We supply technical colleges and science centres, and they are asking for a full-size walking humanoid robot that can greet visitors and that their own students can maintain.
We want a design that we can build ourselves in small numbers.

1. An adult-size electric biped with a head, two arms and two five-fingered hands, 1,700 mm tall within 20 mm.
2. Mass no more than 65 kg.
3. It carries 3 kg in each hand at arm's length. The fingertips reach at least 600 mm from the shoulder.
4. It walks and turns on flat indoor floors and waves above its head. It squats until the knees are bent 120 degrees. It stands on one leg for ten seconds with both hands loaded.
5. It runs on 48 V from its own battery, for an hour of show work per charge.
6. Unpowered, it hangs on our stand or gantry. The stand reaches it from behind with two level arms of 40 mm square tube, one 290 mm above the other. The upper arm ends 14 mm further forward. Each arm has a crosswise hole for an M8 bolt, 15 mm from its end. The gantry uses two M8 lifting eyes to DIN 580.
7. The battery must come out while the robot is on the stand.
8. A minder walking behind must be able to reach a stop button to IEC 60947-5-1.
9. The colleges have a lathe, a drill press, an arbor press and hand tools. Soles, knee joints and ankle joints must be renewable with these.
10. We expect to build 20 a year, at no more than 60,000 dollars each for parts and work.
11. We are a general machine builder with milling, turning, sheet metal, welding and assembly. Our suppliers cover casting, forging, moulding, polymer and metal printing, gear cutting, heat treatment, coating, rubber goods and circuit boards.

---

**What the joints must hold**

The first mass count gives about 73 kg, to be confirmed on the scales. That is over the target, so I size the joints for 73 kg.

The legs stand 158 mm from the centre plane. On one leg, the hip roll axis holds 73 × 9.81 × 0.158 = 113 N m. With 3 kg in each hand this becomes 122 N m. I estimate that each knee needs about as much as the unloaded hip at the bottom of a squat.

The grip is 580 mm from the shoulder, so 3 kg there asks for 17 N m. The arm itself adds about 11 N m, an estimate.

**Three drives for 25 axes**

Complete joint modules would have to cost well under 60,000 / 25 = 2,400 dollars each, since battery, hands and frame come out of the same sum. So I buy motor kits, planetary gear sets and bearings, and we turn the housings.

A single size would simplify stock. But the main bought parts of the large drive weigh 1.57 kg, and 25 sets make 39 kg. Three sizes bring that to 22.6 kg.

| Drive | Axes | Outside, mm | Ratio | Rated / peak, N m |
|---|---|---|---|---|
| Large | waist, hips, knees: 9 | 116 | 54 | 117 / 220 |
| Medium | ankles, shoulders, arm twist, elbows: 12 | 82 | 47.25 | 32 / 89 |
| Small | forearms, neck: 4 | 60 | 20.25 | 4.6 / 13 |

The large rating is 2.4 × 54 × 0.9 = 117 N m. All three share one layout. A crossed roller bearing carries the output, and each drive has its own driver board under the rear cover. In the large and medium sizes the first gear stage sits inside the motor's end turns, which shortens the drive.

**A hip that fits under the waist**

The hip turns in the order pitch, roll, yaw. With yaw first, each yaw drive would stand over its leg, 158 mm from the centre, and the pelvis would have to reach out round it. With pitch first, the pelvis stays narrow. The two pitch drives lie under the waist drive, back to back between the pelvis cheeks: 146 mm of drive in 164 mm. The price is that the roll and yaw drives swing with the leg.

The roll drive sits in a cage of 8 mm plates. A fork spans the cage, driven at the front and carried by a ball bearing at the rear. That bearing floats endwise, so the drive's own bearing alone locates the fork.

**Keeping weight out of the knee**

A drive on the knee axis would be 460 mm below the hip pitch axis. Placed high in the thigh it is 259 mm below, which cuts its swing inertia to about a third. A crank, a link and a lever on the shin then bend the knee as a parallelogram, so the ratio stays 1:1.

The knee needs 135 degrees of the 180 between dead centres, which leaves 22.5 degrees at each end. There the 48 mm crank has a lever of 18.4 mm. The link carries 117 / 0.0184 = 6.4 kN at rated torque and 12 kN at peak. That calls for 42CrMo4 steel and 16 mm pins. The knee itself turns on two taper roller bearings, whose play can be reset.

**An ankle 58 mm above the floor**

Leaning 80 mm ahead of the ankle on one foot takes 73 × 9.81 × 0.08 = 57 N m. One medium drive is too weak. A large one on the ankle axis has a radius of 58 mm and would touch the floor.

So two medium drives sit in the shin, 93 mm apart, and push the heel through cranks and rods. Moving together they pitch the foot with 64 N m rated. Moving against each other they roll it with 34 N m. A passive steel cross carries the weight.

**Arms**

The shoulder pitch drive sits outside the torso's side plate. Shoulder to hand flange is 490 mm, and the bought hand brings the fingertips to 685 mm. The 28 N m needed at the shoulder leaves 4 N m below its rating.

**A torso held from behind**

The torso is a box of aluminium plates round the battery. A pack that left through the back would meet the stand's arms, so this one is unplugged through a rear hatch and slides out forward. Two rear forks with 40.8 mm jaws take the 40 mm tubes. Two ears on the top plate take the lifting eyes.

**Milled frame, printed skin**

At 20 robots a year, patterns and dies for the frame don't pay. Loaded frame pieces are milled from 7075 or 6061 plate. Several, such as the shin frame and the shoulder bracket, fit both sides of the robot.

The skin has 42 different shells, and moulds for all of them would swamp the cost aim. They are printed in PA12, mostly with 2.5 mm walls, and painted. Pelvis, shin and torso shells are divided to fit the printer.

**Supply, stop and moving cables**

The pack gives 48 × 18 = 864 Wh and 100 A at peak. The drives together could ask for more, so the computers share the current out. Fused branches feed the limbs.

The stop button on the upper back opens the drive rail's contactor and also signals a computer. I left out holding brakes, because the unpowered robot hangs. But after a stop it stands free, and the drives' own braking current lets it sink. A safety relay must cut the arms at once but the legs a moment later, with both feet down, and spring-applied brakes in the leg drives must then hold them. The delay and the brakes' size and weight have to be worked out, and so has their room: the hip pitch drives leave 164 - 146 = 18 mm between their backs, and the roll drive fills its cage.

Cables cross the hips and shoulders in open loops. Grommets in the shell seams let finished cables go in with their plugs on.

**Assembly and service**

Each drive is built and run on the bench. The pelvis with its hip pitch drives comes first, then the torso frame, legs, shells, head and arms. The knee's link, plug and pin are pressed together at the bench, so no press force passes through the drive's bearing.

A worn sole comes off with its plate and the foot cover, by four screws reached through the rubber. Knee play is taken up by facing a sleeve on the lathe. The ankle pins have threads for pulling them out.

**Check against the brief**

- Height: met, 1,708 mm with straight legs.
- Mass: missed, about 73 kg against 65. At least 8 kg, plus the weight of the leg brakes, must come out of frame, drive housings and shells, and their strength be worked out afresh.
- 3 kg a hand: to be tested; I expect 28 N m against 32 rated, with the arm's own weight estimated. Reach: met, 685 mm.
- Squat to 120 degrees: missed on flat feet. The knee itself bends 135 degrees, the last 5 only with the toes raised, or a crank meets the thigh shell. But at 120, with the ankle at its limit of 30 and the thigh level, the hips are 460 - 420 × sin 30° = 250 mm behind the ankles, and the heels reach back only 74 mm. The hip is then at its limit of 90 degrees too, so the torso can't lean forward to balance. The hip must bend further; how far has to be worked out from the masses. The pelvis must make room, and the cable loop over each hip, which reaches only until the thigh is level, must be longer. A shallower squat with full hands is to be tested.
- Wave above the head: met, the shoulder pitches to 170 degrees, which puts the wrist 477 + 490 × cos 10° - 770 = 190 mm above the crown.
- Walking and turning: to be tested.
- One leg, loaded, ten seconds: to be tested. It needs 122 N m against 117 rated and 220 peak.
- 48 V: met. One hour: to be tested; the pack allows a mean of 864 W.
- Stand: met. The forks sit 290 mm apart, the upper 14 mm further forward, with bolt holes 15 mm from the tubes' ends. If one fork took all 716 N, 66 mm behind its four M5 screws, each would carry 716 × 66 / 36 = 1.3 kN, and they shear at about 7 kN. Gantry: met, 73 kg on two eyes that bear 140 kg each upright. It needs a spreader bar wider than the eyes, because these stand only 6 mm further out than the sides of the head, and upright slings would rub there.
- Battery out on the stand: met, but slow. The rear hatch, abdomen panel, front waist shell and four screws come off first.
- Stop button: reach met, in the upper back, 1,386 mm above the floor; IEC 60947-5-1 not shown, since the parts list doesn't name it yet and the order must; a safe stop missed. The robot sinks after a stop, and without leg brakes it can tip back onto the minder.
- Service with college tools: met for soles, to be tested for knees and ankles. The link's plug has to be drilled out, and the knee's outer bearing rings pressed out together with the bonded sleeve between them. The drives' ring gears are shrunk in, so a worn drive is exchanged whole.
- Cost: not costed. Shared drive parts, bought gear sets, printed shells and pieces common to both sides serve it. Parts, outside work and our own hours have to be priced against the 60,000 dollars before release.

Two more weak spots remain. Shocks on top of peak torque exceed what the gear flanks endure for ever. Their size and number have to be worked out, and the gears widened or the torque limit lowered if the flanks don't last. The chin would also meet the chest before the joint's own limit of 30 degrees down, and only the controller stops the head, at 15; without power nothing does. A fixed stop between neck bracket and head carrier must catch it before the chest.

**Not yet safe to stop off the gantry**

The model that follows lacks the delayed stop, the leg brakes, the lighter frame, the deeper hip bend and the neck's fixed stop. All five hold up its release, as do the sum for the gear flanks and the pricing, and until the first two are tested it stands and walks only in the gantry's slings, with its head facing ahead and its arms down, clear of them.

design.py (build123d, millimetres) builds the pieces and their assembly, and ends with product, the parts list, where each made piece names the folder of its shop programs. Its other words: bodies: what moves as one, the first standing still; joins: how the copies of a body hold; joints: a tree, each at 0 in the pose drawn; loops: pins that close a linkage; couples: gears, screws, belts and cables; cables: drawn only; order: each copy with the way it comes from, and how far; show: about six seconds of the product at work; yearly: how many are made in a year; spec: the ratings, loads, sizes and flows of such a product; drives: what moves each axis; tools: tool points with their payload; balances: it walks, flies, swims or balances. Part 1 of 4:

FILE: design.py
"""Full-size electric humanoid: 25 body axes and two five-fingered hands. It faces +y, and its right side is +x.

Each piece of a link is drawn in that link's coordinates, for the right side of the upright robot.
"""
import math
from collections import defaultdict
from contextlib import contextmanager
from dataclasses import dataclass, replace
from functools import cache

from build123d import *


X, Y, Z = Vector(1, 0, 0), Vector(0, 1, 0), Vector(0, 0, 1)
HOME, ABOUT = Location(), Rot(0, 0, 180)

# ---- Skeleton. Heights of pelvis, torso, neck and head count from the hip pitch axis.
LEG_X = 158  # centre plane to each leg
HIP_DROP = 27  # hip pitch axis down to hip roll axis
YAW_DROP = 157  # hip roll axis down to the yaw drive's output
THIGH = 276  # from there to the knee
SHIN = 420
ANKLE_HEIGHT = 58
WAIST_Z = 147  # the waist drive's output
SHOULDER_X, SHOULDER_Z = 200, 477
TWIST_DROP = 114  # shoulder down to the twist drive's output
UPPER_ARM = 136  # from there to the elbow
ELBOW_AHEAD = 8  # the elbow axis lies ahead of both bones
WRIST_DROP = 124  # elbow down to the forearm drive's output
FOREARM = 116  # from there to the hand
NECK_Z, NOD_Z = 579, 625  # the neck yaw drive's output, the neck pitch axis

POSE = {"hip pitch": (3, 3), "knee": (12, 12), "ankle pitch": (9, 9), "shoulder pitch": (-14, 0), "shoulder roll": (16, 17),
        "arm twist": (20, 66), "elbow": (36, 84), "finger": (8, 75), "thumb": (15, 20)}
LIMITS = {"waist": (-60, 60), "hip pitch": (-90, 90), "hip roll": (-10, 30), "hip yaw": (-45, 45), "knee": (0, 135),
          "ankle pitch": (-40, 30), "ankle roll": (-20, 20), "shoulder pitch": (-60, 170), "shoulder roll": (-10, 130),
          "arm twist": (-90, 90), "elbow": (0, 130), "forearm twist": (-90, 90), "neck yaw": (-60, 60), "neck pitch": (-30, 30),
          "finger": (0, 85), "thumb": (0, 25)}
# These are each joint's own limits; the controller stops short of them where other links would meet (the chin and the chest, at 15 down)

# ---- Skin. Faceted rows: z, half width, back, front, back bevel across and deep, front bevel across and deep, blend.
WALL, SEAM = 2.5, 0.6  # of all shells; the gap between two
GROOVE_W, GROOVE_DEPTH, BEAD_H = 2, 1, 1.2  # panel lines; raised rims and bands
TORSO_ROWS = [(111, 75, -78, 78, 40, 40, 40, 40, 24), (120, 77, -84, 82, 38, 38, 38, 38, 22), (137, 89, -104, 96, 35, 35, 40, 36, 18),
              (170, 104, -113, 104, 38, 38, 50, 42, 16), (246, 139, -119, 114, 44, 38, 70, 48, 16), (350, 143, -125, 130, 42, 38, 76, 56, 26),
              (447, 141, -130, 122, 42, 42, 78, 54, 30), (490, 136, -109, 105, 42, 38, 74, 44, 28), (524, 124, -88, 82, 38, 30, 66, 30, 22),
              (538, 106, -76, 64, 30, 22, 56, 20, 16)]
PELVIS_ROWS = [(-101, 62, -48, 46, 18, 18, 16, 16, 8), (-92, 73, -66, 62, 20, 20, 18, 18, 8), (-40, 83, -98, 92, 26, 28, 24, 24, 8),
               (15, 92, -112, 103, 32, 36, 36, 32, 8), (57, 95, -114, 104, 36, 34, 46, 34, 8), (79, 118, -109, 99, 60, 40, 72, 42, 8),
               (94, 104, -100, 93, 52, 36, 66, 40, 8), (108, 82, -90, 85, 36, 32, 44, 36, 8)]
THIGH_ROWS = [(-323, 45, -30, 52, 8, 8, 18, 18, 10), (-305, 46, -46, 63, 10, 10, 20, 20, 12), (-276, 46, -54, 66, 12, 12, 20, 20, 12),
              (-185, 46, -58, 71, 12, 12, 21, 21, 13), (-150, 57, -62, 75, 20, 20, 26, 26, 16), (-115, 65, -73, 79, 26, 24, 30, 28, 18),
              (-78, 66, -79, 82, 27, 24, 30, 28, 18), (-52, 66, -76, 80, 27, 24, 30, 28, 18), (-28, 61, -65, 70, 27, 26, 29, 28, 18),
              (-13, 56, -56, 57, 28, 28, 28, 28, 20), (-3, 55, -55, 55, 29, 29, 29, 29, 20)]
SHIN_ROWS = [(-394, 39, -70, 33, 6, 6, 17, 17, 7), (-320, 46, -70, 52, 6, 6, 21, 22, 8), (-250, 52, -70, 67, 6, 6, 22, 22, 8),
             (-190, 53, -70, 71, 6, 6, 22, 22, 8), (-110, 53, -70, 64, 6, 6, 17, 17, 8), (-52, 51, -70, 55, 6, 6, 15, 15, 7)]
FOOT_ROWS = [(-53, 49, -74, 168, 12, 12, 20, 26, 9), (-36, 48, -73, 166, 12, 12, 20, 26, 9), (-27, 45, -70, 154, 12, 12, 19, 26, 9),
             (-15, 40, -66, 106, 12, 12, 16, 22, 9), (-5, 33, -62, 62, 12, 12, 12, 14, 7)]
ARM_ROWS = [(-190, 40, -42, 58, 5, 5, 5, 5, 3), (-136, 40, -42, 58, 5, 5, 5, 5, 3), (-112, 40, -40, 51, 6, 6, 6, 6, 4), (-82, 41, -39, 41, 13, 13, 13, 13, 9),
            (-50, 44, -46, 45, 21, 23, 21, 22, 16), (-10.4, 47, -53, 53, 25, 29, 25, 29, 22)]
# Oval rows: z, half width, back, front, fullness (2 is an ellipse).
HEAD_ROWS = [(558, 28, 46, 104, 2.2), (568, 45, 18, 114, 2.2), (585, 60, -22, 120, 2.2), (603, 70, -58, 124, 2.3), (632, 78, -76, 127, 2.3),
             (680, 82, -86, 122, 2.3), (720, 77, -79, 104, 2.3), (748, 59, -61, 76, 2.2), (764, 33, -33, 44, 2.1), (770, 8, -4, 15, 2)]
COLLAR_ROWS = [(538.4, 62, -62, 60, 2.6), (545, 54, -56, 54, 2.4), (553, 42, -45, 44, 2), (570, 38, -39, 39, 2), (598, 38, -38, 38, 2)]
SHOULDER_ROWS = [(-118, 47, -53, 53, 2.1), (-60, 48, -56, 56, 2.7), (-25, 50, -58, 58, 3.3), (0, 50, -59, 59, 3.5), (24, 44, -57, 57, 3.5),
                 (40, 30, -52, 52, 3.5), (48, 14, -45, 45, 3.5)]
CUFF_ROWS = [(-106, 43, -51, 35, 2.1), (-76, 51, -52, 37, 3.4), (-50, 53, -51, 38, 5), (-20, 53, -48, 44, 7), (40, 53, -48, 48, 7)]
FOREARM_ROWS = [(-115, 25, -27, 27, 2), (-80, 29, -31, 31, 2.1), (-30, 37, -38, 38, 2.1), (16.5, 41, -41, 41, 2)]
PALM_ROWS = [(-108, 13, -41, 41, 5), (-75, 17, -43, 43, 4), (-35, 20, -38, 38, 3), (-12, 23, -27, 27, 2.2), (0, 24, -25, 25, 2)]
# Keyhole rows: y, radius of the head, half width of the skirt, the skirt's lower edge.
HIP_COVER_ROWS = [(0.3, 54, 64, -107), (25, 54, 62, -107), (48, 53, 57, -107), (68, 47, 45, -107), (79, 34, 18, -107)]

# ---- Screws and fits
LEAD = 0.4  # lead-in chamfer of seats, pilots and pins
BUSH_BEND, BUSH_LEAD = 0.8, 1  # the radius under a wrapped bush's flange, and the chamfer of its seat, which clears it
TIGHT, SLIP = 0.04, 0.05  # interference of a press fit; play of a pilot, running fit or bonded seat
SNUG, SHRUNK = 0.016, 0.08  # interference of a bearing's seat; of ring gear and bearing plate, which go into the warmed housing
NIP = 0.1  # a bearing's retainer and flange stand this far off their seats, so that their screws clamp its rings
DOWEL, DOWEL_L = 6, 14  # ISO 2338 m6
DOWEL_SEAT = {2.5: 2.48, 3: 2.98, 4: 3.975, 5: 4.97, 6: 5.97}  # the reamed hole that holds a dowel
DOWEL_FREE = 0.02  # over a dowel's size: the reamed hole that comes off it
DOWEL_SLOT = 1  # on a large output the second dowel's hole is a slot so much longer than wide, which takes up the scatter of the bought carrier
PIN_SEAT, PIN_NECK = 10, 11.98  # the pivot pins' reamed seat; their f7 neck in a bush
DRILL_POINT = 0.36  # a 140 degree point's depth over its radius
TRUNK = 8  # the limbs' sleeved cables
GROMMET_HOLE, GROMMET_LIP, GROMMET_LIP_T = 12, 16, 2
POST = 5  # radius of the shells' screw posts


@dataclass(frozen=True)
class Thread:
    pitch: float
    clear: float
    counterbore: float
    cap: tuple  # ISO 4762: head diameter, key
    button: tuple = ()  # ISO 7380: head diameter, key


THREAD = {2: Thread(0.4, 2.4, 4.4, (3.8, 1.5)), 2.5: Thread(0.45, 2.9, 5.2, (4.5, 2), (4.7, 1.5)), 3: Thread(0.5, 3.4, 6.5, (5.5, 2.5), (5.7, 2)),
          4: Thread(0.7, 4.5, 7.8, (7, 3), (7.6, 2.5)), 5: Thread(0.8, 5.5, 9.5, (8.5, 4)), 6: Thread(1, 6.6, 11, (10, 5), (10.5, 4)), 8: Thread(1.25, 9, 15, (13, 6), (14, 5))}
CAP, BUTTON = "ISO4762", "ISO7380"  # class 10.9, all set with threadlocker


@dataclass(frozen=True)
class Circlip:
    groove: float
    width: float  # of the groove
    collar: float  # from the groove to the shaft's end, with its chamfer
    thick: float
    back: float
    lug: tuple  # height, width, hole, the gap between the two


CIRCLIP = {8: Circlip(7.6, 0.9, 1.1, 0.8, 1.5, (3.2, 2.4, 1.2, 1.8)), 12: Circlip(11.5, 1.1, 1.4, 1, 1.8, (3.3, 3.4, 1.7, 3.3))}  # DIN 471


def facing(at, way, top=None):
    """A place whose Z axis points that way, with its Y axis toward top."""
    return Location(Plane(Vector(at), x_dir=top.cross(way) if top else None, z_dir=way))


def flip(place):
    """The same place on the other side of x = 0."""
    p = Plane(place)
    return Location(Plane((-p.origin.X, p.origin.Y, p.origin.Z), (p.x_dir.X, -p.x_dir.Y, -p.x_dir.Z), (-p.z_dir.X, p.z_dir.Y, p.z_dir.Z)))


class Pattern:
    def moved(self, place):
        return replace(self, places=tuple(place * p for p in self.places))

    @property
    def opposite(self):
        return replace(self, places=tuple(map(flip, self.places)))


@dataclass(frozen=True)
class Screws(Pattern):
    """Each place lies on the tapped face and points to the head, which bears a grip away."""
    d: float
    length: float
    grip: float
    places: tuple
    standard: str = CAP


@dataclass(frozen=True)
class Dowels(Pattern):
    """Each place lies on the joint's face and points to the piece that comes off."""
    d: float
    length: float
    proud: float
    places: tuple
    slot: float = 0


def screws(d, length, grip, way, *points, standard=CAP):
    return Screws(d, length, grip, tuple(facing(p, way) for p in points), standard)


def shell_screws(length, way, *points):
    return screws(3, length, length - 5, way, *points, standard=BUTTON)


def pair(x, y, z):
    return (x, y, z), (-x, y, z)


def bolt_circle(count, d, z, start=0.5):
    """Even spaces, with a gap toward +y."""
    return [(d / 2 * math.sin(a), d / 2 * math.cos(a), z) for a in (math.tau * (k + start) / count for k in range(count))]


def dowel_pair(d, length, way, bolts, z, spaces=1):
    """Two dowels on a bolt circle, so many of its spaces to each side of +y."""
    return Dowels(d, length, 4 if d > 3 else 3, tuple(facing(p, way) for p in pair(*bolt_circle(*bolts[:2], z, spaces)[0])))


# ---- Drives. The retainer's front face is z = 0
FLANGE, PILOT = 2, 2  # the output face stands proud of the housing, and its pilot proud of that
SPIGOT, WEB = 2, 2  # of output flange and retainer, on the bearing; the housing's shoulder between bearing and ring gear
# The rotor's bearings are pressed on by their inner rings, between a shoulder and a circlip; their outer rings slide into the plate, and a wave washer spreads them
ROTOR_BEARING_W, BEARING_GAP, BEARING_PLAY, ROTOR_SHOULDER = 5, 2, 0.02, 0.5
WAVE_HIGH, WAVE_FREE = 0.9, 1.9  # the washer's height, fitted and free
WAVE_WASHER = {16: (15.6, 12.8, 0.2, 20), 21: (20.6, 17.4, 0.25, 30)}  # by its seat: outside, bore, thickness, N
BEARING_PLATE_T, AIR_GAP, BOARD_T = 2.5, 0.6, 1.6
SHAFT_BORE, STEM = 5, 2.4  # the bore is a hexagon, for the sun gear's shank
# The rotor's encoder ring has 7 pole pairs, so its field is nil on the axis, where the output's magnet is read; each motor has a multiple of 7
RING_MAGNET, MAGNET_T, MAGNET_GAP = (20, 28), 1.5, 2
MAGNET_HOLDER = (6, 4, 2)  # of the output's magnet: diameter, length, depth of its seat on the stem
SOCKET_W, SOCKET_L, SOCKET_H = 12, 11, 4.6
LEAD_HOLE = 1.8
PHASE_PIN, PHASE_HOLE, PHASE_PITCH, PHASE_SOCKET = 2, 2.4, 4, 4  # the stator's three pins plug through the board as the cover goes on
SENSE_PIN, SENSE_HOLE, SENSE_PITCH, SENSE_SOCKET = 0.8, 1.2, 2, 2.5  # so do the two of the thermistor in its winding
STATOR_KEY = (3, 6, 1.2)  # a dowel in the housing's wall clocks the stator to the board: diameter, length, how far it stands into the bore
RIM_GAP = 1.5  # the cover's rim ends this far beside the board's power copper
GEAR_EFFICIENCY, GEAR_PLAY = 0.9, 0.3


@dataclass(frozen=True)
class Drive:
    name: str
    outside: float
    length: float  # with the cover
    cover: float
    lip: float
    roller: tuple  # crossed roller bearing: bore, outside, width, rollers' circle
    stages: tuple  # of each planetary stage: the sun's pitch circle, the ring's, face width, planets
    gear: tuple  # both stages' ring: outside, width with the housing's shoulder before it; outside and length of its nose, which holds the first stage inside the motor's end turns
    stator: tuple  # outside, bore, stack, length over the windings, bare rim
    rotor_bore: float
    ball: tuple  # rotor bearings: number, bore, outside, inner ring's outside
    pilot: float
    output_bolts: tuple  # count, circle, thread, length, grip
    front_bolts: tuple
    rear_bolts: tuple
    retainer_bolts: tuple  # thread, length, grip
    dowels: tuple  # diameter and length: in the output, in the housing
    bridge: tuple  # the board's row of transistors: y, pitch, width of their gap pad
    sense: tuple  # where the thermistor's pins stand
    motor: tuple  # rated and peak N m, top rpm at 48 V, pole pairs
    most: float  # N m that the reducer bears; the driver limits the current to it
    amps: tuple  # from the supply at rated power and at most; in a phase at most
    grams: tuple  # stator, rotor, crossed roller bearing, whole reducer, its sun gear
    key: float = 0  # length of the two dowels that key the ring gear; the shrink fit alone holds the small one
    slot: float = 0  # for the output's second dowel

    ratio = property(lambda s: math.prod(1 + annulus / sun for sun, annulus, *_ in s.stages))
    annulus = property(lambda s: s.stages[1][1])
    face_z = property(lambda s: -s.lip - SPIGOT)
    roller_z = property(lambda s: -s.lip - s.roller[2])
    web_z = property(lambda s: s.roller_z - WEB)
    gear_z = property(lambda s: s.roller_z - s.gear[1])
    nose_z = property(lambda s: s.gear_z - s.gear[3])
    stage_z = property(lambda s: (s.web_z - s.stages[1][2], s.nose_z + s.stages[0][2] + GEAR_PLAY))  # the carrier between the stages
    key_z = property(lambda s: (s.web_z + s.gear_z) / 2)
    key_r = property(lambda s: s.outside / 2 - 0.2 - s.key)
    keys = property(lambda s: [facing((0, way * s.key_r, s.key_z), Y * way) for way in (1, -1) if s.key])
    clip = property(lambda s: CIRCLIP[s.ball[1]])
    clip_z = property(lambda s: (s.nose_z - s.clip.collar - s.clip.width, s.nose_z - s.clip.collar))
    hub_z = property(lambda s: s.clip_z[0] - 2 * ROTOR_BEARING_W - BEARING_GAP)
    spacer_z = property(lambda s: s.hub_z + ROTOR_BEARING_W)
    wave_z = property(lambda s: s.spacer_z + BEARING_GAP - WAVE_HIGH)
    winding = property(lambda s: (s.stator[3] - s.stator[2]) / 2)
    stack_z = property(lambda s: s.gear_z - BEARING_PLATE_T - 1 - s.winding)
    rotor_top = property(lambda s: min(s.stack_z + 2, s.nose_z - BEARING_PLATE_T - 1))
    rotor_z = property(lambda s: s.rotor_top - s.stator[2] - 4)
    stator_key = property(lambda s: facing((0, STATOR_KEY[2] - s.stator[0] / 2, s.stack_z - s.stator[2] + 2.5), -Y))
    board_z = property(lambda s: s.stack_z - s.stator[2] - s.winding - 2.5)
    magnet_z = property(lambda s: s.board_z + MAGNET_GAP)
    cover_z = property(lambda s: s.cover - s.length)
    plate_d = property(lambda s: s.stator[0] - 2 * s.stator[4] + 1.6)
    flange_r = property(lambda s: math.floor(s.roller[3] - 1) // 2)
    board_d = property(lambda s: s.stator[0] - 2)
    board_hole_x = property(lambda s: s.stator[0] / 2 - 3.6)
    board_room = property(lambda s: s.stator[0] - 11.5)
    phase_y = property(lambda s: 0.5 - (s.stator[0] + s.stator[1]) // 4)
    phase_pins = property(lambda s: [(PHASE_PITCH * k, s.phase_y) for k in (-1, 0, 1)])
    sense_pins = property(lambda s: [(s.sense[0] + way * SENSE_PITCH / 2, s.sense[1]) for way in (-1, 1)])
    rim_x = property(lambda s: 3 * s.bridge[1] + RIM_GAP)
    socket_pins = property(lambda s: [(x, s.socket_y + 1.5) for x in (-4.2, 4.2, -1, 1)])  # plus, minus, CAN
    socket_y = property(lambda s: s.board_d / 2 - 5)
    board_screws = property(lambda s: screws(2, 5, BOARD_T, Z, *pair(s.board_hole_x, 0, s.board_z - BOARD_T)))
    output = property(lambda s: screws(*s.output_bolts[2:], Z, *bolt_circle(*s.output_bolts[:2], FLANGE)))
    front = property(lambda s: screws(*s.front_bolts[2:], Z, *bolt_circle(*s.front_bolts[:2], 0)))
    rear = property(lambda s: screws(*s.rear_bolts[2:], -Z, *bolt_circle(*s.rear_bolts[:2], -s.length)))
    retainer = property(lambda s: screws(*s.retainer_bolts, Z, *bolt_circle(s.front_bolts[0], (s.roller[1] + s.outside) / 2, s.face_z, 0), standard=BUTTON))
    output_dowels = property(lambda s: replace(dowel_pair(*s.dowels[0], Z, s.output_bolts, FLANGE), slot=s.slot))
    front_dowels = property(lambda s: dowel_pair(*s.dowels[1], Z, s.front_bolts, 0, (s.front_bolts[0] - 1) / 4))
    rear_dowels = property(lambda s: dowel_pair(*s.dowels[1], -Z, s.rear_bolts, -s.length))


# Flank pressure of the case-hardened suns, first and second stage, against the 1500 MPa that they endure for ever:
#   large 1210 and 1200 MPa at 1.4 times its rated torque, 1410 and 1400 at peak; medium 1030 and 1060, 1460 and 1500 at peak
LARGE = Drive("Large", outside=116, length=73, cover=3, lip=3, roller=(60, 90, 13, 74.2), stages=((8, 64, 5, 3), (16, 80, 10, 4)), gear=(94, 14, 70, 5),
              stator=(100, 75, 15, 27, 2.5), rotor_bore=62, ball=(6801, 12, 21, 14.9), pilot=24, output_bolts=(6, 48, 5, 20, 4), front_bolts=(8, 104, 5, 16, 3),
              rear_bolts=(8, 108, 4, 16, 5), retainer_bolts=(4, 10, 2.6), dowels=((6, 20), (4, 16)), bridge=(-29, 7, 10), sense=(18, 38),
              motor=(2.4, 6.7, 3100, 21), most=220, amps=(11, 28, 36), grams=(509, 177, 300, 580, 3), key=DOWEL_L, slot=DOWEL_SLOT)
MEDIUM = Drive("Medium", outside=82, length=58, cover=2.5, lip=2, roller=(40, 65, 10, 51.5), stages=((6.4, 44, 3.5, 3), (11, 55, 7.5, 4)), gear=(66, 11, 48, 3.5),
               stator=(70, 51, 10, 20, 2), rotor_bore=40, ball=(688, 8, 16, 10.6), pilot=14, output_bolts=(6, 30, 4, 16, 3), front_bolts=(6, 74, 4, 14, 3),
               rear_bolts=(6, 76, 3, 12, 3.5), retainer_bolts=(3, 8, 2.2), dowels=((5, 16), (3, 14)), bridge=(-18.5, 6, 8), sense=(14.5, 27.5),
               motor=(0.75, 2.1, 3700, 14), most=90, amps=(7, 20, 20), grams=(190, 76, 150, 220, 2), key=10)
SMALL = Drive("Small", outside=60, length=49, cover=2.5, lip=2, roller=(25, 41, 8, 32), stages=((10, 35, 1.5, 3), (10, 35, 3.3, 3)), gear=(45, 8, 0, 0),
              stator=(50, 35, 8, 16, 1.6), rotor_bore=26, ball=(688, 8, 16, 10.6), pilot=9, output_bolts=(4, 18, 3, 16, 4), front_bolts=(4, 52, 3, 12, 3),
              rear_bolts=(4, 55, 2.5, 10, 2.5), retainer_bolts=(3, 8, 2.2), dowels=((3, 14), (2.5, 12)), bridge=(-11.5, 4.2, 5), sense=(10.5, 19),
              motor=(0.25, 0.7, 5000, 7), most=13, amps=(3.5, 9, 9), grams=(84, 33, 50, 55, 2))

# ---- Pelvis
PELVIS_HALF, CHEEK_T = 82, 8
DECK_Y, DECK_T = 64, 12
DECK_WEB_T, DECK_WEB_Z = 10, 24  # its two webs take the legs' roll moment: a cheek's joint stays shut to 400 N m
DECK_Z = WAIST_Z - FLANGE - LARGE.length
WAIST_DRIVE = facing((0, 0, WAIST_Z - FLANGE), Z, -Y)
HIP_PITCH_DRIVE = facing((PELVIS_HALF, 0, 0), X, -Y)
CHEEK_SCREWS = screws(5, 16, 3, X, *((PELVIS_HALF, y, DECK_Z - DECK_T / 2) for y in (-56, -12, 12, 56)),
                      *((PELVIS_HALF, way * (DECK_Y - DECK_WEB_T / 2), DECK_WEB_Z + up) for way in (1, -1) for up in (7, 24)))
CHEEK_DOWELS = Dowels(DOWEL, DOWEL_L, DOWEL_L / 2, tuple(facing((PELVIS_HALF, y, DECK_Z - DECK_T / 2), X) for y in (-34, 34)))
PELVIS_SCREWS = {way: shell_screws(30, Y * way, *pair(36, DECK_Y * way, DECK_Z - DECK_T / 2)) for way in (1, -1)}
IMU_AT = Pos(0, DECK_Y, DECK_Z - DECK_T / 2)
IMU_SCREWS = screws(3, 8, 3, Y, *pair(15, 0, 0))
HIP_GROMMET = facing((95, 0, 100.3), Vector(0.54, 0, 0.84), Y)  # in the seam between front and rear
HIP_OPENING = 68  # radius
HIP_LAND_X, HIP_LAND_R = 59, 46  # this arc, seen from above, leaves a land along the top of each opening
PELVIS_GROOVE = [(20, 84), (38, 104)]
PELVIS_JOINT = 48  # each shell is larger than the printer's room, and is bonded from two

# ---- Hip: a cage holds the roll drive
CAGE_Y, CAGE_T, CAGE_R = 36, 8, 60  # the roll drive's front face; the plates at its ends
HIP_WALL_X, HIP_ROOF_Z = -67, 40
BAR_D, BAR_PIN, BAR_CIRCLE, BAR_ANGLES = 8, 5.5, 63.5, (-48, -16, 16)
BAR_COLLAR, BAR_COLLAR_L = 10, 18
IDLER = (20, 32, 7, 23.8)  # bearing 6804: bore, outside, width, inner ring's outside
IDLER_PLAY, IDLER_FLOAT = 0.02, 1  # its outer ring slides in the cheek, and the drive's bearing alone locates the fork
IDLER_Y = CAGE_Y - LARGE.length - CAGE_T - 1
FORK_Y, FORK_HALF, FORK_T = 60, 37, 12
FORK_GROOVE, FORK_LIP = 1.5, 4  # the base's ends lie in a groove of each cheek, which takes the roll torque
FORK_Z = FLANGE + LARGE.length - YAW_DROP
HIP_ROLL_DRIVE = facing((0, CAGE_Y, -HIP_DROP), Y, X + Z)
HIP_YAW_DRIVE = facing((0, 0, FLANGE - YAW_DROP), -Z, X)
HIP_PITCH_OUTPUT = facing((PELVIS_HALF - LEG_X, 0, 0), X, Z)
HIP_PITCH_SCREWS = replace(LARGE.output, length=25, grip=9).moved(HIP_PITCH_OUTPUT)
HIP_ROLL_OUTPUT = facing((0, CAGE_Y, 0), Y, Z)
FORK_SCREWS = screws(5, 12, 3, Y, *((x, FORK_Y, FORK_Z + FORK_T / 2) for x in (-30, -9, 9, 30)))
HIP_COVER_SCREWS = shell_screws(8, Y, *pair(14, FORK_Y + CHEEK_T, -54))
HIP_COVER_BOSS, HIP_COVER_BAND = [(0, 0, 31), (0, -38, 7)], -88  # a drop round the roll axis; the line above the hem
HIP_COVER_SIDE = [(-5, -120), (61, -120), (73, -86, 20), (81, -15), (81, 60), (-5, 60)]

# ---- Thigh and knee: the drive lies high in the thigh and bends the knee by a parallelogram. Plates, crank
KNEE_DRIVE_X, KNEE_DRIVE_Z = -6, -75
THIGH_HALF, SHIN_HALF, THIGH_PLATE_T, CROWN_T = 33, 23, 8, 14
THIGH_FACE = THIGH_HALF + THIGH_PLATE_T
KNEE_DRIVE = facing((KNEE_DRIVE_X, 0, KNEE_DRIVE_Z), -X, Z)
HIP_YAW_OUTPUT = facing((0, 0, FLANGE), -Z, X)
KNEE_CRANK, KNEE_CRANK_ANGLE = 48, 22.5  # crank and lever lie this far from dead centre at both ends of the knee's range
KNEE_PIN = (-KNEE_CRANK * math.sin(math.radians(KNEE_CRANK_ANGLE)), -KNEE_CRANK * math.cos(math.radians(KNEE_CRANK_ANGLE)))
KNEE_LINK, KNEE_LINK_T = THIGH + KNEE_DRIVE_Z, 7  # it carries 6.4 kN at the bottom of a squat, and 12 kN at most
LINK_SIDE = [(14, 14, 13), (-14, 14, 13), (-14, -8, 20), (-4.5, -60, 100), (-4.5, 74 - KNEE_LINK, 80), (-14, 38 - KNEE_LINK, 60), (-14, -14 - KNEE_LINK, 13),
             (14, -14 - KNEE_LINK, 13), (14, 8 - KNEE_LINK, 12), (2, 40 - KNEE_LINK, 30), (12, 90 - KNEE_LINK, 100)]  # its waist clears the knee's spacer to 3 past straight
LINK_BUSH, ANKLE_BUSH = (16, 18, 7.5, 24), (12, 14, 9, 20)  # ISO 3547 flanged bushes: bore, outside, length, flange
LINK_JOURNAL, LINK_NECK, LINK_ROOT = LINK_BUSH[0] - 0.02, KNEE_LINK_T + 1.2, 0.5  # both pins: f7, length, radius at the crank pin's root
LINK_PIN_SEAT, LINK_PIN_DEPTH = 14, 36
LINK_HEAD, LINK_HEAD_T = 21, 1.3
CRANK_FACE = SHIN_HALF + KNEE_DRIVE_X
LINK_PLUG = Dowels(DOWEL, 5, 0, (Pos(0, KNEE_CRANK, CRANK_FACE + LINK_NECK),))  # keeps the link on the crank pin, and the thigh plate keeps it in
KNEE_BEARING = (20, 42, 15, 38)  # 32004 X to ISO 355 (cone 15 wide, cup 12), back to back, 27 kN static each; the sleeve between their cones is faced to take up their play
CRANK_WINDOW_R = 42  # the inner plate takes seven eighths of the link's thrust round this hole
# The knee shaft's nut, at 60 N m, clamps plates, spacers, cones and sleeve against its head with 15 kN; the link drives the cones apart with 4.7 kN at most
KNEE_SHAFT_D, KNEE_SPACER = KNEE_BEARING[0] - 0.02, (KNEE_BEARING[0] + 0.2, 25)  # g6; bore and outside of spacers and sleeve
KNEE_HEAD_D, KNEE_HEAD_T, KNEE_FLATS = 28, 3, 24
KNEE_PITCH, KNEE_NUT_D, KNEE_NUT_T, KNEE_WASHER_T = 1, 32, 7.7, 1
KNEE_SHAFT_ENDS = {-1: THIGH_FACE + KNEE_HEAD_T, 1: THIGH_FACE + 10}  # the head is on the leg's inner side
KNEE_RELIEF = (18.4, THIGH_FACE - 2, THIGH_FACE)  # behind the thread: diameter, from, to
CROWN_SCREWS = screws(5, 12, 3, X, *((THIGH_HALF, y, -8.5) for y in (-23, 0, 23)))
CROWN_DOWELS = Dowels(DOWEL, DOWEL_L, DOWEL_L / 2, tuple(facing((THIGH_HALF, y, -8.5), X) for y in (-11.5, 11.5)))  # they take the link's thrust
STOP_SCREWS = screws(5, 12, 3, X, (THIGH_HALF, 25, -208), (THIGH_HALF, 25, -228))
KNEE_OVER = 1  # so many degrees past straight the shin's nose lands flat on the stop
KNEE_STOP = [(16, -200, 3), (16, -236, 3), (36, -250, 12), (36, -271), *((y, y * math.tan(math.radians(KNEE_OVER)) - THIGH) for y in (41, 46)), (46, -200, 3)]
THIGH_SCREWS = shell_screws(12, X, (THIGH_FACE, 38, -146), (THIGH_FACE, -38, -146))
KNEE_GUARD_SCREWS = shell_screws(20, Y, (0, 46, -218), (0, 46, -240))
KNEE_CAP_SCREWS = {way: screws(4, length, grip, X, (KNEE_SHAFT_ENDS[way], 0, 0), standard=BUTTON) for way, length, grip in ((1, 10, 3), (-1, 20, 10))}
KNEE_CAP_R, KNEE_CAP_X = 47, (46.5, 58)
KNEE_GUARD = [(60, -330), (60, -301), (33, -301), (33, -170), (24, -154), (24, -92)]
KNEE_GROOVE = [(17, 42), (34, 62)]  # one slants up from each side of the knee cap
THIGH_WINDOW_R, THIGH_RIM_X = 51, 66.5

# ---- Shin, ankle and foot: two cranks push the heel
CLAMP_HALF = 20
ANKLE_DRIVE_Y, ANKLE_DRIVE_Z = 8, {1: -146, -1: -239}  # the upper drive looks outward, the lower inward
ANKLE_DRIVES = {way: facing((MEDIUM.length / 2, ANKLE_DRIVE_Y, z), X, -Y) for way, z in ANKLE_DRIVE_Z.items()}
ANKLE_KEYS = Dowels(DOWEL, DOWEL_L, DOWEL_L - MEDIUM.key, tuple(at * MEDIUM.keys[1] * Pos(0, 0, MEDIUM.key) for at in ANKLE_DRIVES.values()))  # each drive's longer key sets it in the frame
HEEL_BALL = (30, -56, 6)
ANKLE_CRANK, ANKLE_CRANK_T = math.hypot(*HEEL_BALL[1:]), 5
BALL_W, BALL_D, ROD_END_L, ROD_END_THREAD, ROD_D = 18, 19, 36, 16, 8
BALL_BOSS = 8.5  # half width of the metal round a ball's screw
CRANK_BALL_X = MEDIUM.length / 2 + FLANGE + ANKLE_CRANK_T + BALL_W / 2
ROD_START = ROD_END_L - 12  # from the ball's centre
CROSS_HALF, CROSS_TOP, LUG_T, ANKLE_PIN_DEPTH = 20, 11, 8, 13
ANKLE_PIN_TIGHT = 0.012  # m6: 5 kN draw a pitch pin, a third of what its puller screw bears
ANKLE_PIN_END, TIE_WASHER_T = CROSS_HALF - SLIP + ANKLE_BUSH[2], 0.8
ANKLE_TIE = screws(4, 70, 2 * (ANKLE_PIN_END + TIE_WASHER_T), X, (-ANKLE_PIN_END - TIE_WASHER_T, 0, 0))  # holds both pitch pins on their shoulders, and passes through the roll pin
PITCH_PULLER, ROLL_PULLER = screws(6, 8, 0, Z, (0, 0, ANKLE_BUSH[2])), screws(5, 7, 0, Z, (0, 0, 0))  # the threads by which the pins are drawn out
LUG_FACE = CROSS_HALF + 1 + LUG_T
SHIN_SIDE = [(46, 0), (34, 0, 10.5), (22, 27, 22), (-27, 27, 26), (-33, -59, 13), (-2, -59, 11), (8, -74, 11), (8, -298, 11), (-14, -330, 30),
             (-14, -434, 13.9), (14, -434, 13.9), (14, -390, 40), (22, -335, 40), (57, -262, 40), (57, -120, 40), (38, -50, 30), (46, -12, 5)]
SHIN_BACK = [(LUG_FACE, -440), (LUG_FACE, -385, 25), (10, -346, 25), (SHIN_HALF, -308, 30), (SHIN_HALF, 30)]
SHIN_ARCH, SHIN_WINDOW = [(CROSS_HALF + 1, -445), (CROSS_HALF + 1, -378, 20)], [(0, -342, 6.5), (17, -302, 6.5)]
CLAMP_SIDE = [(7.5, -92), (-8, -92, 4), (-38, -126, 40), (-38, -166, 40), (-15, -192.5, 11), (-38, -219, 40), (-38, -259, 40), (-8, -293, 4), (7.5, -293)]
CLAMP_SCREWS = screws(5, 20, 12, -Y, *(p for z in (-99, -192.5, -286) for p in pair(11, ANKLE_DRIVE_Y, z)))
SHIN_SEAM = -193  # the cover is longer than the printer's room
SHIN_SCREWS = {1: shell_screws(30, X, (SHIN_HALF, 26, -82), (SHIN_HALF, 40, -185)), -1: shell_screws(25, X, (SHIN_HALF, 40, -201), (SHIN_HALF, 26, -294))}
SHIN_COVER_EDGE = [(-17, -45), (-40, -63, 4), (-40, -74, 10), (-12, -90, 10), (-12, -215, 20), (-26, -270, 40), (-20, -400), (90, -400), (90, -45)]  # it clears the cranks' ball ends at full pitch and roll together
SHIN_GROOVES = {1: [(6, -56), (6, -84), (-22, -136)], -1: [(40, -296), (-24, -386)]}
SHIN_PADS = {1: [(29, -110, 22), (29, -54)], -1: [(15, -390, 5), (27, -206, 18)]}
SOLE_T, FOOT_PLATE_T = 5, 8
YOKE_Z = SOLE_T + FOOT_PLATE_T - ANKLE_HEIGHT
FOOT_PLAN = [(37, -74, 12), (49, -62, 12), (49, 142, 16), (29, 168, 14)]
YOKE_PLAN = [(39, -67, 10), (39, -40, 4), (28, -30, 11), (28, 30, 6)]
YOKE_SCREWS = screws(5, 10, 2.5, -Z, *pair(20, 14, YOKE_Z), *pair(26, -52, YOKE_Z))
HEEL_SCREW = screws(8, 30, BALL_W, X, (HEEL_BALL[0] - BALL_W / 2, *HEEL_BALL[1:]), standard=BUTTON)
CRANK_SCREW = screws(8, 30, BALL_W, Z, (0, ANKLE_CRANK, FLANGE + ANKLE_CRANK_T), standard=BUTTON)
FOOT_HEM_Z, FOOT_HEM = -51.4, 1.2  # the cover ends in an upright hem, just clear of the sole
FOOT_SCREWS = shell_screws(16, Z, *pair(37, 0, YOKE_Z), (0, 62, YOKE_Z))

# ---- Torso: a box of plates round the battery
FRAME_HALF, SIDE_T, FRAME_BACK, FRAME_FRONT = 62, 6, -84, 72
SIDE_X, EDGE_X = FRAME_HALF + SIDE_T, FRAME_HALF + SIDE_T / 2
FLOOR_T, SHELF_Z, TOP_BACK, TOP_FRONT = 10, 358, -58, 46
TOP_Z = NECK_Z - FLANGE - SMALL.length
SIDE_OUTLINE = [(FRAME_BACK, WAIST_Z, 2), (FRAME_FRONT, WAIST_Z, 2), (FRAME_FRONT, 470, 20), (TOP_FRONT, TOP_Z, 4), (-66, TOP_Z, 4), (FRAME_BACK, 498, 20)]
SIDE_WINDOWS = [(-58, 40, 172, 246, 12), (-36, 36, 278, 346, 12), (-66, 38, 378, 416, 12)]
FLOOR_SCREWS, SHELF_SCREWS, TOP_SCREWS = (screws(5, 16, SIDE_T, X, *((FRAME_HALF, y, z + FLOOR_T / 2) for y in ys)) for z, ys in
                                          ((WAIST_Z, (-62, -6, 50)), (SHELF_Z, (-72, 63)), (TOP_Z - FLOOR_T, (-44, 38))))
STAND_MOUNTS = Pos(0, FRAME_BACK, 212), Pos(0, -70, 502)
MOUNT_HALF, MOUNT_H, MOUNT_BAR = 36, 32, 10
STAND_TUBE, MOUNT_SEAT, MOUNT_OUT = 40, 46, 72  # each fork takes the end of one of the stand's two level arms, of square tube, outside the skin
MOUNT_SCREWS = screws(5, 16, SIDE_T, X, (FRAME_HALF, MOUNT_BAR / 2, 9), (FRAME_HALF, MOUNT_BAR / 2, -9))
SHOULDER_PITCH_DRIVE = facing((SIDE_X + MEDIUM.length, 0, SHOULDER_Z), X, -Y)
SHOULDER_SCREWS = replace(MEDIUM.rear, length=14, grip=SIDE_T).moved(SHOULDER_PITCH_DRIVE)
LIFTING_X, LIFTING_Y, LIFTING_Z, LIFTING_R = 88, 18, 535, 11  # the top plate's two ears reach out over the shoulder drives
LIFTING_THREADS = screws(8, 13, 0, Z, *pair(LIFTING_X, LIFTING_Y, LIFTING_Z))  # for the gantry's DIN 580 eyes, which are out while it is on show
# The battery is unplugged through the hatch, and slides out forward once abdomen panel and front waist shell are off; the robot stays on its stand
BATTERY, BATTERY_PLAY = (-72, FRAME_FRONT, WAIST_Z + FLOOR_T, 330), 1  # back, front, bottom, top; on each side
BATTERY_SCREWS = screws(3, 12, 4, Y, *pair(EDGE_X, FRAME_FRONT, 184), *pair(EDGE_X, FRAME_FRONT, 320))
COMPUTER_HALF, COMPUTER_T, COMPUTER_Z = 50, 44, (266, 352)
COMPUTER_SCREWS = screws(3, 8, 3, X, (SIDE_X, 44, 358), (SIDE_X, -44, 358), (SIDE_X, 44, 260), (SIDE_X, -44, 260))
FAN_AT = Pos(SIDE_X + 23, 0, COMPUTER_Z[0])
FAN_SCREWS = screws(3, 16, 10, -Z, *pair(16, 16, 0), *pair(16, -16, 0))
SHELF_TOP = SHELF_Z + FLOOR_T
STANDOFF = 5
POWER_BOARD, POWER_BOARD_AT = (118, 86), Pos(0, 28, SHELF_TOP + STANDOFF)
POWER_BOARD_SCREWS = screws(3, 12, STANDOFF + BOARD_T, Z, *pair(43, 38, -STANDOFF), *pair(43, -38, -STANDOFF))
POWER_PLUGS = {"battery": (-19, -33), "contactor": (15, -33), "resistor": (53, -36), "stop": (-53, -38.5), "coil": (-53, -31), "waist": (-28, 38), "neck": (28, 38),
               "thigh": (51, -14), "shin": (51, 3.5), "shoulder": (51, 18.5), "elbow": (51, 33.5), "computer": (11, 38)}  # on the board; the last five have a twin on the left
RESISTOR_AT = Pos(46, -52, SHELF_TOP)
RESISTOR_SCREWS = screws(3, 8, 2.5, Z, (10.7, 19.8, 0), (-10.7, -19.8, 0))
CONTACTOR_AT = Pos(0, -36, SHELF_TOP)
CONTACTOR_SCREWS = screws(4, 12, 3, Z, *pair(25, 0, 0))
CAMERA_W, CAMERA_H = 90, 25
SHELF_FRONT, CAMERA_PLATE_T = 90, 6
CHEST_CAMERA, HEAD_CAMERA = Pos(0, SHELF_FRONT + CAMERA_PLATE_T, SHELF_Z - CAMERA_H / 2), Pos(0, 72, 686)
CAMERA_SCREWS = screws(3, 10, CAMERA_PLATE_T, -Y, *pair(22.5, 0, 0))
CAMERA_PLATE_SCREWS = screws(3, 12, CAMERA_PLATE_T, Y, *pair(12, SHELF_FRONT, SHELF_Z + FLOOR_T / 2))
FITTING_T, SOLD_FOR_T = 4, 2  # the flat that a switch or socket is clamped to; the panel for which a switch's data sheet draws its nut
STOP_BUTTON, STOP_SEAT = facing((0, -115, 448), Vector(0, -1, 0.27), Z), (22.3, 46)  # hole to IEC 60947-5-1, flat
MAIN_SWITCH, SWITCH_SEAT = facing((-24, -121, 306), -Y, Z), (16.4, 22)
CHARGE_SOCKET, CHARGE_SEAT = facing((24, -121, 306), -Y, Z), (8.4, 17)
BELT_Z = 246  # where the waist shells meet the flanks; for the printer's room this seam also crosses the grey
PANELS = {"abdomen": (1, 70, [(118, BELT_Z), (84, 352), (44, 364)]),
          "chest": (1, 70, [(44, 364), (84, 352), (116, 392), (106, 470), (74, 512), (36, 512), (26, 496)]),
          "throat": (1, 30, [(26, 496), (36, 512), (52, 540)]),
          "hatch": (-1, 80, [(96, BELT_Z), (60, 278), (40, 376)]),
          "back": (-1, 48, [(40, 376), (102, 376), (100, 450), (76, 540)])}  # its lower seam is for the printer's room
PANEL_SCREWS = {"abdomen": shell_screws(30, Y, *pair(EDGE_X, FRAME_FRONT, 296)), "chest": shell_screws(30, Y, *pair(EDGE_X, FRAME_FRONT, 440)),
                "throat": shell_screws(30, Y, (0, TOP_FRONT, TOP_Z - FLOOR_T / 2)), "hatch": shell_screws(30, -Y, *pair(24, FRAME_BACK, SHELF_Z + FLOOR_T / 2)),
                "back": shell_screws(30, -Y, *pair(EDGE_X, FRAME_BACK, 386), *pair(52, TOP_BACK, TOP_Z - 4.5))}
WAIST_SCREWS = {1: shell_screws(25, Y, *pair(34, FRAME_FRONT, WAIST_Z + FLOOR_T / 2)), -1: shell_screws(25, -Y, *pair(34, FRAME_BACK, WAIST_Z + FLOOR_T / 2))}
FLANK_SCREWS = {way: shell_screws(30, X, (SIDE_X, 61 * way, 262), (SIDE_X, 38 * way, 426)) for way in (1, -1)}
FLANK_GROOVE = [(-58, 290, 6), (50, 290, 6), (60, 304, 6), (60, 396, 6), (46, 412, 6), (-68, 412, 6)]
CHEST_GROOVE = [(46, 377), (81, 366), (104, 394)]  # it follows the panel's lower edge
BACK_GROOVE = [(46, 416), (136, 338), (150, 338)]  # it runs into both flanks' grooves
WAIST_GROOVE, SHIELD_GROOVE = [(-112, 204), (-40, 204), (-30, 220), (30, 220), (40, 212), (66, 212)], [(54, 130), (118, BELT_Z)]
VENT_Z, VENT_D, VENT_PITCH = 190, 4.5, 8
SHOULDER_GROMMET = facing((94, -30, TORSO_ROWS[-1][0]), Z, Y)  # in the seam between the flanks
NECK_OPENING = 51  # radius

NOD_X, NECK_T = -19, 6  # the pitch drive's rear face
NECK_YAW_DRIVE = facing((0, 0, NECK_Z - FLANGE), Z, -Y)
NECK_PITCH_DRIVE = facing((NOD_X + SMALL.length, 0, NOD_Z), X, -Y)
CARRIER_X, CARRIER_Z, CARRIER_T, CARRIER_BACK = 38, 658, 8, -40
COLLAR_SCREWS = shell_screws(20, Z, *pair(44, 0, TOP_Z))
SKULL_SCREWS = shell_screws(30, -Y, *pair(18, CARRIER_BACK, CARRIER_Z + CARRIER_T / 2))
FACE_SCREW = shell_screws(25, X, (CARRIER_X, 36, CARRIER_Z + CARRIER_T / 2))
HEAD_SEAM = -24
VISOR_EDGE = [(92, 545), (80, 600, 80), (76, 690, 60), (52, 734, 50), (14, 752, 60), (-34, 752), (-34, 780), (140, 780), (140, 545)]
VISOR_LIP = 5  # the raised band along its edge, from the temples over the crown
JAW_LINE = [(80, 545), (80, 559), (22, 578), (-18, 600, 30), (-100, 606), (-100, 545)]
JAW_PLAN = [(22, -52), (43, -41, 50), (58.5, -17, 20), (45, 22), (44.5, 51, 70), (28.5, 79)]  # the opening from below: it leaves a land along the jaw line
EAR, EAR_X = [(22, 692, 33), (40, 648, 13)], 63
SPEAKER_D, SPEAKER_T = 28, 5
VISOR_SLOT, BEZEL_W, EAR_RIM = (36, 11), 4, 4  # half width and height of the camera's slot; the raised rims round it and round each ear
SKULL_VENT_D, SKULL_VENT_PITCH, SKULL_VENT_Z = 3, 8, 690
COLLAR_PLINTH, PLINTH_H = [(44, -66, 10), (68, -42, 10), (68, 34, 10), (44, 61, 10)], 5

ARM_DRIVE_HALF, ARM_RING_R, ARM_T = MEDIUM.length / 2, 42.5, 7
SHOULDER_WALL_X = -49
CLIP_W, CLIP_T, CLIP_REACH = 10, 1.2, 12  # a P-clip on the bracket takes the pull of the shoulder's cable loop
CLIP_SCREW = screws(3, 8, 2 * CLIP_T, Z, (SHOULDER_WALL_X + ARM_T / 2, 7, MEDIUM.flange_r), standard=BUTTON)
CABLE_CLIP = facing(CLIP_SCREW.places[0].position, Z, -X)
SHOULDER_PITCH_OUTPUT = facing((SIDE_X + MEDIUM.length - SHOULDER_X, 0, 0), X, Y)
SHOULDER_ROLL_DRIVE = facing((0, ARM_DRIVE_HALF, 0), Y, Z) * Rot(0, 0, -30)
SHOULDER_ROLL_OUTPUT = facing((0, ARM_DRIVE_HALF, 0), Y, Z)
YOKE_HALF, YOKE_FRONT, YOKE_FLOOR = 41.5, 44, FLANGE + MEDIUM.length - TWIST_DROP
TWIST_DRIVE, TWIST_OUTPUT = facing((0, 0, FLANGE - TWIST_DROP), -Z, -Y) * Rot(0, 0, -30), facing((0, 0, FLANGE), -Z, X)
TWIST_SCREWS = replace(MEDIUM.rear, places=tuple(p for p in MEDIUM.rear.places if (TWIST_DRIVE * p).position.Y < ARM_DRIVE_HALF))  # the cheek stands over the sixth
SHOULDER_SHELL_SCREWS = shell_screws(12, Y, *pair(11, YOKE_FRONT, YOKE_FLOOR + 4))
SHOULDER_SIDE_SCREW = shell_screws(8, X, (YOKE_HALF, 25, YOKE_FLOOR + 4))
SHOULDER_BOSS_R = 27  # a raised round on the roll axis, front and back
ARM_WEB_X, ARM_RING_Z = ARM_DRIVE_HALF + 6, (-10, -5)
ELBOW_DRIVE, ELBOW_OUTPUT = facing((ARM_DRIVE_HALF, ELBOW_AHEAD, -UPPER_ARM), X, Z), facing((ARM_DRIVE_HALF, 0, 0), X, Z)
ARM_SHELL_SCREWS = shell_screws(8, X, (ARM_WEB_X, 0, -26), (ARM_WEB_X, 0, -56))
ELBOW_R, ELBOW_CHEEK_X = 47.5, (41, 46)
WRIST_FLOOR, WRIST_FLOOR_T = FLANGE + SMALL.length - WRIST_DROP, 8.5
WRIST_SCREWS = replace(SMALL.rear, length=16, grip=WRIST_FLOOR_T)
WRIST_DRIVE, WRIST_OUTPUT = facing((0, -ELBOW_AHEAD, FLANGE - WRIST_DROP), -Z, -Y), facing((0, 0, FLANGE), -Z, -Y)
CUFF_SCREWS = screws(3, 8, 2, X, *((ELBOW_CHEEK_X[1], y - ELBOW_AHEAD, WRIST_FLOOR + WRIST_FLOOR_T / 2) for y in (-8, 8)), standard=BUTTON)
CUFF_SIDE = [(0, 0, 36), (-72, -112, 0), (50, -112, 0)]
CUFF_DISC_R, CUFF_GROOVE_Z, WRIST_GROOVE_Z = 29, -90, -100
CUFF_MOUTH = [(60, -84), (18, -76), (-2, -55), (-60, -46), (-60, 50), (60, 50)]
TUBE_D, TUBE_BORE, HAND_SPIGOT = 36, 28, 14
HAND_SCREWS = Screws(3, 16, 9, tuple(Rot(0, 0, a) * facing((TUBE_BORE / 2, 0, HAND_SPIGOT / 2), X) for a in range(0, 360, 90)), BUTTON)
FOREARM_GROOVE = [(-22, 20), (-22, -4), (-10, -22), (-10, -70), (-14, -82), (-14, WRIST_GROOVE_Z + 4)]  # the edge of the underside's panel

FOREARM_SCREWS = Screws(3, 16, 11.5, tuple(Rot(0, 0, a) * facing((0, -TUBE_D / 2, -60), -Y) for a in (-90, 0, 90)), BUTTON)
FINGER_W, KNUCKLE_PIN = 17, 4
FINGER = [(0, 0, 8), (2, -46, 7.5), (15, -88, 6)]  # knuckle, middle joint, tip; the middle joint is drawn fixed
KNUCKLES = [Pos(0, y, z) * Rot(0, 0, 90) for y, z in ((29.4, -99), (9.8, -101), (-9.8, -99), (-29.4, -93))]
THUMB = Pos(-27, 24, -44) * Rot(28, 0, 0) * Rot(0, 42, 0) * Rot(0, 0, -90)


# ---- Sketches and features. A sketch across X has (y, z) as its coordinates, across Y (x, z), across Z (x, y).

def disc(r, u=0, v=0):
    return Pos(u, v) * Face(Wire.make_circle(r))


def outline(*corners):
    """A polygon through corners (u, v) or (u, v, fillet radius)."""
    points, ends, edges = [Vector(c[:2]) for c in corners], [], []
    for k, (p, corner) in enumerate(zip(points, corners)):
        a, b = (points[k - 1] - p).normalized(), (points[(k + 1) % len(points)] - p).normalized()
        r, half = sum(corner[2:]), math.radians(a.get_angle(b)) / 2
        ends.append((p + a * (r / math.tan(half)), p + b * (r / math.tan(half))))
        if r:
            edges.append(Edge.make_three_point_arc(ends[k][0], p + (a + b).normalized() * (r / math.sin(half) - r), ends[k][1]))
    edges += [Edge.make_line(ends[k - 1][1], ends[k][0]) for k in range(len(ends)) if (ends[k - 1][1] - ends[k][0]).length > 1e-5]
    return Face(Wire(edges))


def rect(u0, u1, v0, v1, r=0):
    return outline((u0, v0, r), (u1, v0, r), (u1, v1, r), (u0, v1, r))


def twin(*corners):
    """A polygon that is symmetric about u = 0, from the corners of its +u half."""
    return outline(*corners, *((-c[0], *c[1:]) for c in reversed(corners) if c[0]))


def hull(*circles):
    """The outline of a belt round circles (u, v, radius), given anticlockwise."""
    normals, edges = [], []
    for (u0, v0, r0), (u1, v1, r1) in zip(circles, circles[1:] + circles[:1]):
        normals.append(math.atan2(v1 - v0, u1 - u0) - math.acos((r0 - r1) / math.hypot(u1 - u0, v1 - v0)))
    on = lambda c, a: Vector(c[0] + c[2] * math.cos(a), c[1] + c[2] * math.sin(a))
    for k, c in enumerate(circles):
        a, b = normals[k - 1], normals[k]
        edges.append(Edge.make_line(on(circles[k - 1], a), on(c, a)))
        if c[2]:
            edges.append(Edge.make_three_point_arc(on(c, a), on(c, a + (b - a) % math.tau / 2), on(c, b)))
    return Face(Wire(edges))


def stroke(*points):
    """A panel line through points (u, v), with mitred corners."""
    points = [Vector(p) for p in points]
    normals = [Z.cross(b - a).normalized() for a, b in zip(points, points[1:])]
    mitres = [(a + b) * (GROOVE_W / 2 / (1 + a.dot(b))) for a, b in zip(normals[:1] + normals, normals + normals[-1:])]
    left, right = ([tuple(p + m * way)[:2] for p, m in zip(points, mitres)] for way in (1, -1))
    return outline(*right, *reversed(left))


def twin_stroke(*points):
    """A panel line that is symmetric about u = 0, from the points of its +u half."""
    return stroke(*((-u, v) for u, v in reversed(points)), *points)


def grown(face, by):
    return Face(face.outer_wire().offset_2d(by, kind=Kind.INTERSECTION))


def polar(r, degrees):
    return r * math.cos(math.radians(degrees)), r * math.sin(math.radians(degrees))


def hexagon(across_flats):
    return outline(*(polar(across_flats / math.sqrt(3), a) for a in range(0, 360, 60)))


def across(axis, at):
    return Pos(axis * at) * Location(Plane.YZ if axis == X else Plane.XZ if axis == Y else Plane.XY)


def pad(axis, start, end, *sketches, mode=Mode.ADD):
    """Extrudes sketches from start to end along the axis."""
    extrude([sketch.moved(across(axis, start)) for sketch in sketches], amount=end - start, dir=axis, mode=mode)


def pocket(axis, start, end, *sketches):
    pad(axis, start, end, *sketches, mode=Mode.SUBTRACT)


def keep(axis, start, end, sketch):
    pad(axis, start, end, sketch, mode=Mode.INTERSECT)


def turned(*profile, at=Location(), mode=Mode.ADD):
    """Revolves a profile of (radius, z) about the Z axis of a place."""
    revolve(outline(*profile).moved(at * Location(Plane.XZ)), Axis.Z.located(at), mode=mode)


def ring(bore, outside, z0, z1, edge=0):
    """The profile of a ring, with a lead-in on its outer edges."""
    r, e = outside / 2, math.copysign(edge, z1 - z0)
    rim = [(r - edge, z0), (r, z0 + e), (r, z1 - e), (r - edge, z1)] if edge else [(r, z0), (r, z1)]
    return [(bore / 2, z0), *rim, (bore / 2, z1)]


def bores(places, *profile):
    """The same turned hole at each place."""
    tool = Solid.revolve(outline(*profile).moved(Location(Plane.XZ)), 360, Axis.Z)
    add([tool.moved(place) for place in places], mode=Mode.SUBTRACT)


def clearance(*patterns, above=12):
    """Clearance holes, counterbored from the heads' seat outward."""
    for p in patterns:
        r, head = THREAD[p.d].clear / 2, THREAD[p.d].counterbore / 2
        bores(p.places, (0, -1), (r, -1), (r, p.grip), (head, p.grip), (head, p.grip + above), (0, p.grip + above))


def tapped(*patterns, through=0):
    """Tapped holes: blind, two pitches past the screw's tip and drilled two more, or through a wall so thick."""
    for p in patterns:
        r, pitch = p.d / 2, THREAD[p.d].pitch
        deep, core = p.length - p.grip + 2 * pitch, (p.d - pitch) / 2
        blind = [(r, -deep), (core, -deep), (core, -deep - 2 * pitch), (0, -deep - 2 * pitch - core * DRILL_POINT)]
        bores(p.places, (0, 0), (r, 0), *([(r, -through), (0, -through)] if through else blind))


def seat(at, way, d, depth, lead=LEAD):
    """A bore for a pilot, pin, bush or bearing, with its lead-in; way points out of its mouth."""
    bores([facing(at, way)], (0, 0), (d / 2 + lead, 0), (d / 2, -lead), (d / 2, -depth), (0, -depth))


def dowel_seats(*patterns):
    """The blind reamed holes that hold dowels."""
    for p in patterns:
        r, deep = DOWEL_SEAT[p.d] / 2, p.length - p.proud + 1
        bores(p.places, (0, 0), (r, 0), (r, -deep), (0, -deep - r * DRILL_POINT))


def dowel_holes(*patterns, through=0):
    """The reamed holes that come off dowels: blind, or through a wall so thick, which lies behind the joint's face if negative."""
    for p in patterns:
        r, deep = (p.d + DOWEL_FREE) / 2, through or p.proud + 1
        bores(p.places[:1] if p.slot else p.places, (0, 0), (r, 0), (r, deep), (0, through or deep + r * DRILL_POINT))
        if p.slot:  # it points at the round hole, so its flanks still take torque
            hole, slot = map(Plane, p.places)
            at = facing(slot.origin, slot.z_dir, hole.origin - slot.origin)
            extrude(hull((0, -p.slot / 2, r), (0, p.slot / 2, r)).moved(at), amount=deep, dir=slot.z_dir, mode=Mode.SUBTRACT)


def mirrored(piece):
    with BuildPart() as part:
        add(piece.mirror(Plane.YZ))
    return part.part


# ---- Lofted skins

def faceted(z, half, back, front, back_x, back_y, front_x, front_y, blend):
    """An octagon with blended corners."""
    side = [(half - back_x, back), (half, back + back_y), (half, front - front_y), (half - front_x, front)]
    points = [Vector(x, y, z) for x, y in side + [(-x, y) for x, y in reversed(side)]]
    toward = lambda p, q: p + (q - p) * (0.47 * math.tanh(blend / (0.47 * (q - p).length)))
    edges = []
    for before, p, after in zip(points[-1:] + points, points, points[1:] + points[:1]):
        edges += [Edge.make_bezier(toward(p, before), p, toward(p, after)), Edge.make_line(toward(p, after), toward(after, p))]
    return Wire(edges)


def oval(z, half, back, front, fullness):
    """A superellipse."""
    def point(degrees):
        c, s = polar(1, degrees)
        r = (abs(c) ** fullness + abs(s) ** fullness) ** (-1 / fullness)
        return Vector(half * r * c, (back + front) / 2 + (front - back) / 2 * r * s, z)
    return Wire([Edge.make_spline([point(a) for a in range(45, 405, 15)], periodic=True, parameters=list(range(25)))])


def keyhole(y, r, half, bottom):
    return hull((0, 0, r), (-half, bottom, 0), (half, bottom, 0)).outer_wire().moved(across(Y, y))


def even(rows):
    """Rows at even steps, on curves that pass through the given ones and never overshoot them."""
    steps = [math.hypot(b[0] - a[0], max(abs(v - u) for u, v in zip(a[1:4], b[1:4]))) for a, b in zip(rows, rows[1:])]
    rates = [[(v - u) / h for u, v in zip(a, b)] for a, b, h in zip(rows, rows[1:], steps)]
    slopes = [rates[0], *([2 * p * q / (p + q) if p * q > 0 else 0 for p, q in zip(a, b)] for a, b in zip(rates, rates[1:])), rates[-1]]
    out, count = [], 2 * len(rows) + 3
    for i in range(count):
        s, k = i * sum(steps) / (count - 1), 0
        while k < len(steps) - 1 and s > steps[k]:
            s, k = s - steps[k], k + 1
        t, h = s / steps[k], steps[k]
        out.append([(1 + 2 * t) * (1 - t) ** 2 * a + t * (1 - t) ** 2 * h * p + t * t * (3 - 2 * t) * b + t * t * (t - 1) * h * q
                    for a, b, p, q in zip(rows[k], rows[k + 1], slopes[k], slopes[k + 1])])
    return out


def skin(section, rows, wall=0):
    """The solid through the rows, or the one that lies a wall's thickness inside it."""
    rows, wires = even(rows), []
    inward = {faceted: (-1, 1, -1, -0.5, -0.5, -0.5, -0.5, -0.4), oval: (-1, 1, -1, 0), keyhole: (-1, -1, -1)}[section]
    for k, row in enumerate(rows):
        a, b = rows[max(k - 1, 0)], rows[min(k + 1, len(rows) - 1)]
        lean = [min(math.hypot(1, (q - p) / (b[0] - a[0])), 2.2) for p, q in zip(a[1:4], b[1:4])] + [1] * 5
        wires.append(section(row[0], *(size + wall * way * slope for size, way, slope in zip(row[1:], inward, lean))))
    return Solid.make_loft(wires)


def hollow(outer, room, *patterns):
    """A shell round the room, with a post and a sunk hole for each screw."""
    posts = [Solid.make_cylinder(POST, 120, Plane(place)) for p in patterns for place in p.places]
    add(outer)
    add(room.cut(*posts) if posts else room, mode=Mode.SUBTRACT)
    clearance(*patterns, above=100)


def trimmed(solid, axis, start, end, sketch=None):
    """What lies of a solid between two planes, and within a sketch."""
    return solid & Solid.extrude((sketch or rect(-999, 999, -999, 999)).moved(across(axis, start)), axis * (end - start))


def groove(section, rows, axis, start, end, *sketches):
    """Sinks sketches into a skin."""
    floor = skin(section, rows, GROOVE_DEPTH)
    for sketch in sketches:
        add(Solid.extrude(sketch.moved(across(axis, start)), axis * (end - start)) - floor, mode=Mode.SUBTRACT)


def bead(section, rows, axis, start, end, sketch=None):
    """Raises a sketch on a skin, or a band all round it."""
    add(trimmed(skin(section, rows, -BEAD_H), axis, start, end, sketch) - skin(section, rows, WALL / 2))


def half(axis, way, at=0):
    """Keeps one side of a seam."""
    keep(axis, at + way * SEAM / 2, at + way * 999, rect(-999, 999, -999, 999))


# ---- The drives' pieces

def make_drive_housing(s):
    r, web, roller, gear, plate, stator = s.outside / 2, s.annulus / 2 + 1, (s.roller[1] - SNUG) / 2, (s.gear[0] - SHRUNK) / 2, s.plate_d / 2, (s.stator[0] + SLIP) / 2
    with BuildPart() as part:
        turned((roller + LEAD, s.face_z), (r - LEAD, s.face_z), (r, s.face_z - LEAD), (r, s.cover_z), (stator + LEAD, s.cover_z), (stator, s.cover_z + LEAD),
               (stator, s.stack_z), (plate + LEAD, s.stack_z), (plate, s.stack_z + LEAD), (plate, s.gear_z), (gear + LEAD, s.gear_z), (gear, s.gear_z + LEAD),
               (gear, s.web_z), (web, s.web_z), (web, s.roller_z), (roller, s.roller_z), (roller, s.face_z - LEAD))
        tapped(s.front, s.retainer, replace(s.rear, grip=s.rear.grip + s.cover).moved(Pos(0, 0, s.cover)))
        dowel_seats(s.front_dowels, s.rear_dowels)
        pocket(Z, s.cover_z, s.board_z - BOARD_T + 0.4, rect(-SOCKET_W / 2 - 0.5, SOCKET_W / 2 + 0.5, 0, r + 1))
        bores([s.stator_key], *ring(0, DOWEL_SEAT[STATOR_KEY[0]], 0, r))
        if s.key:
            bores(s.keys, *ring(0, DOWEL_SEAT[DOWEL], 0, s.key + 1))
    return part.part
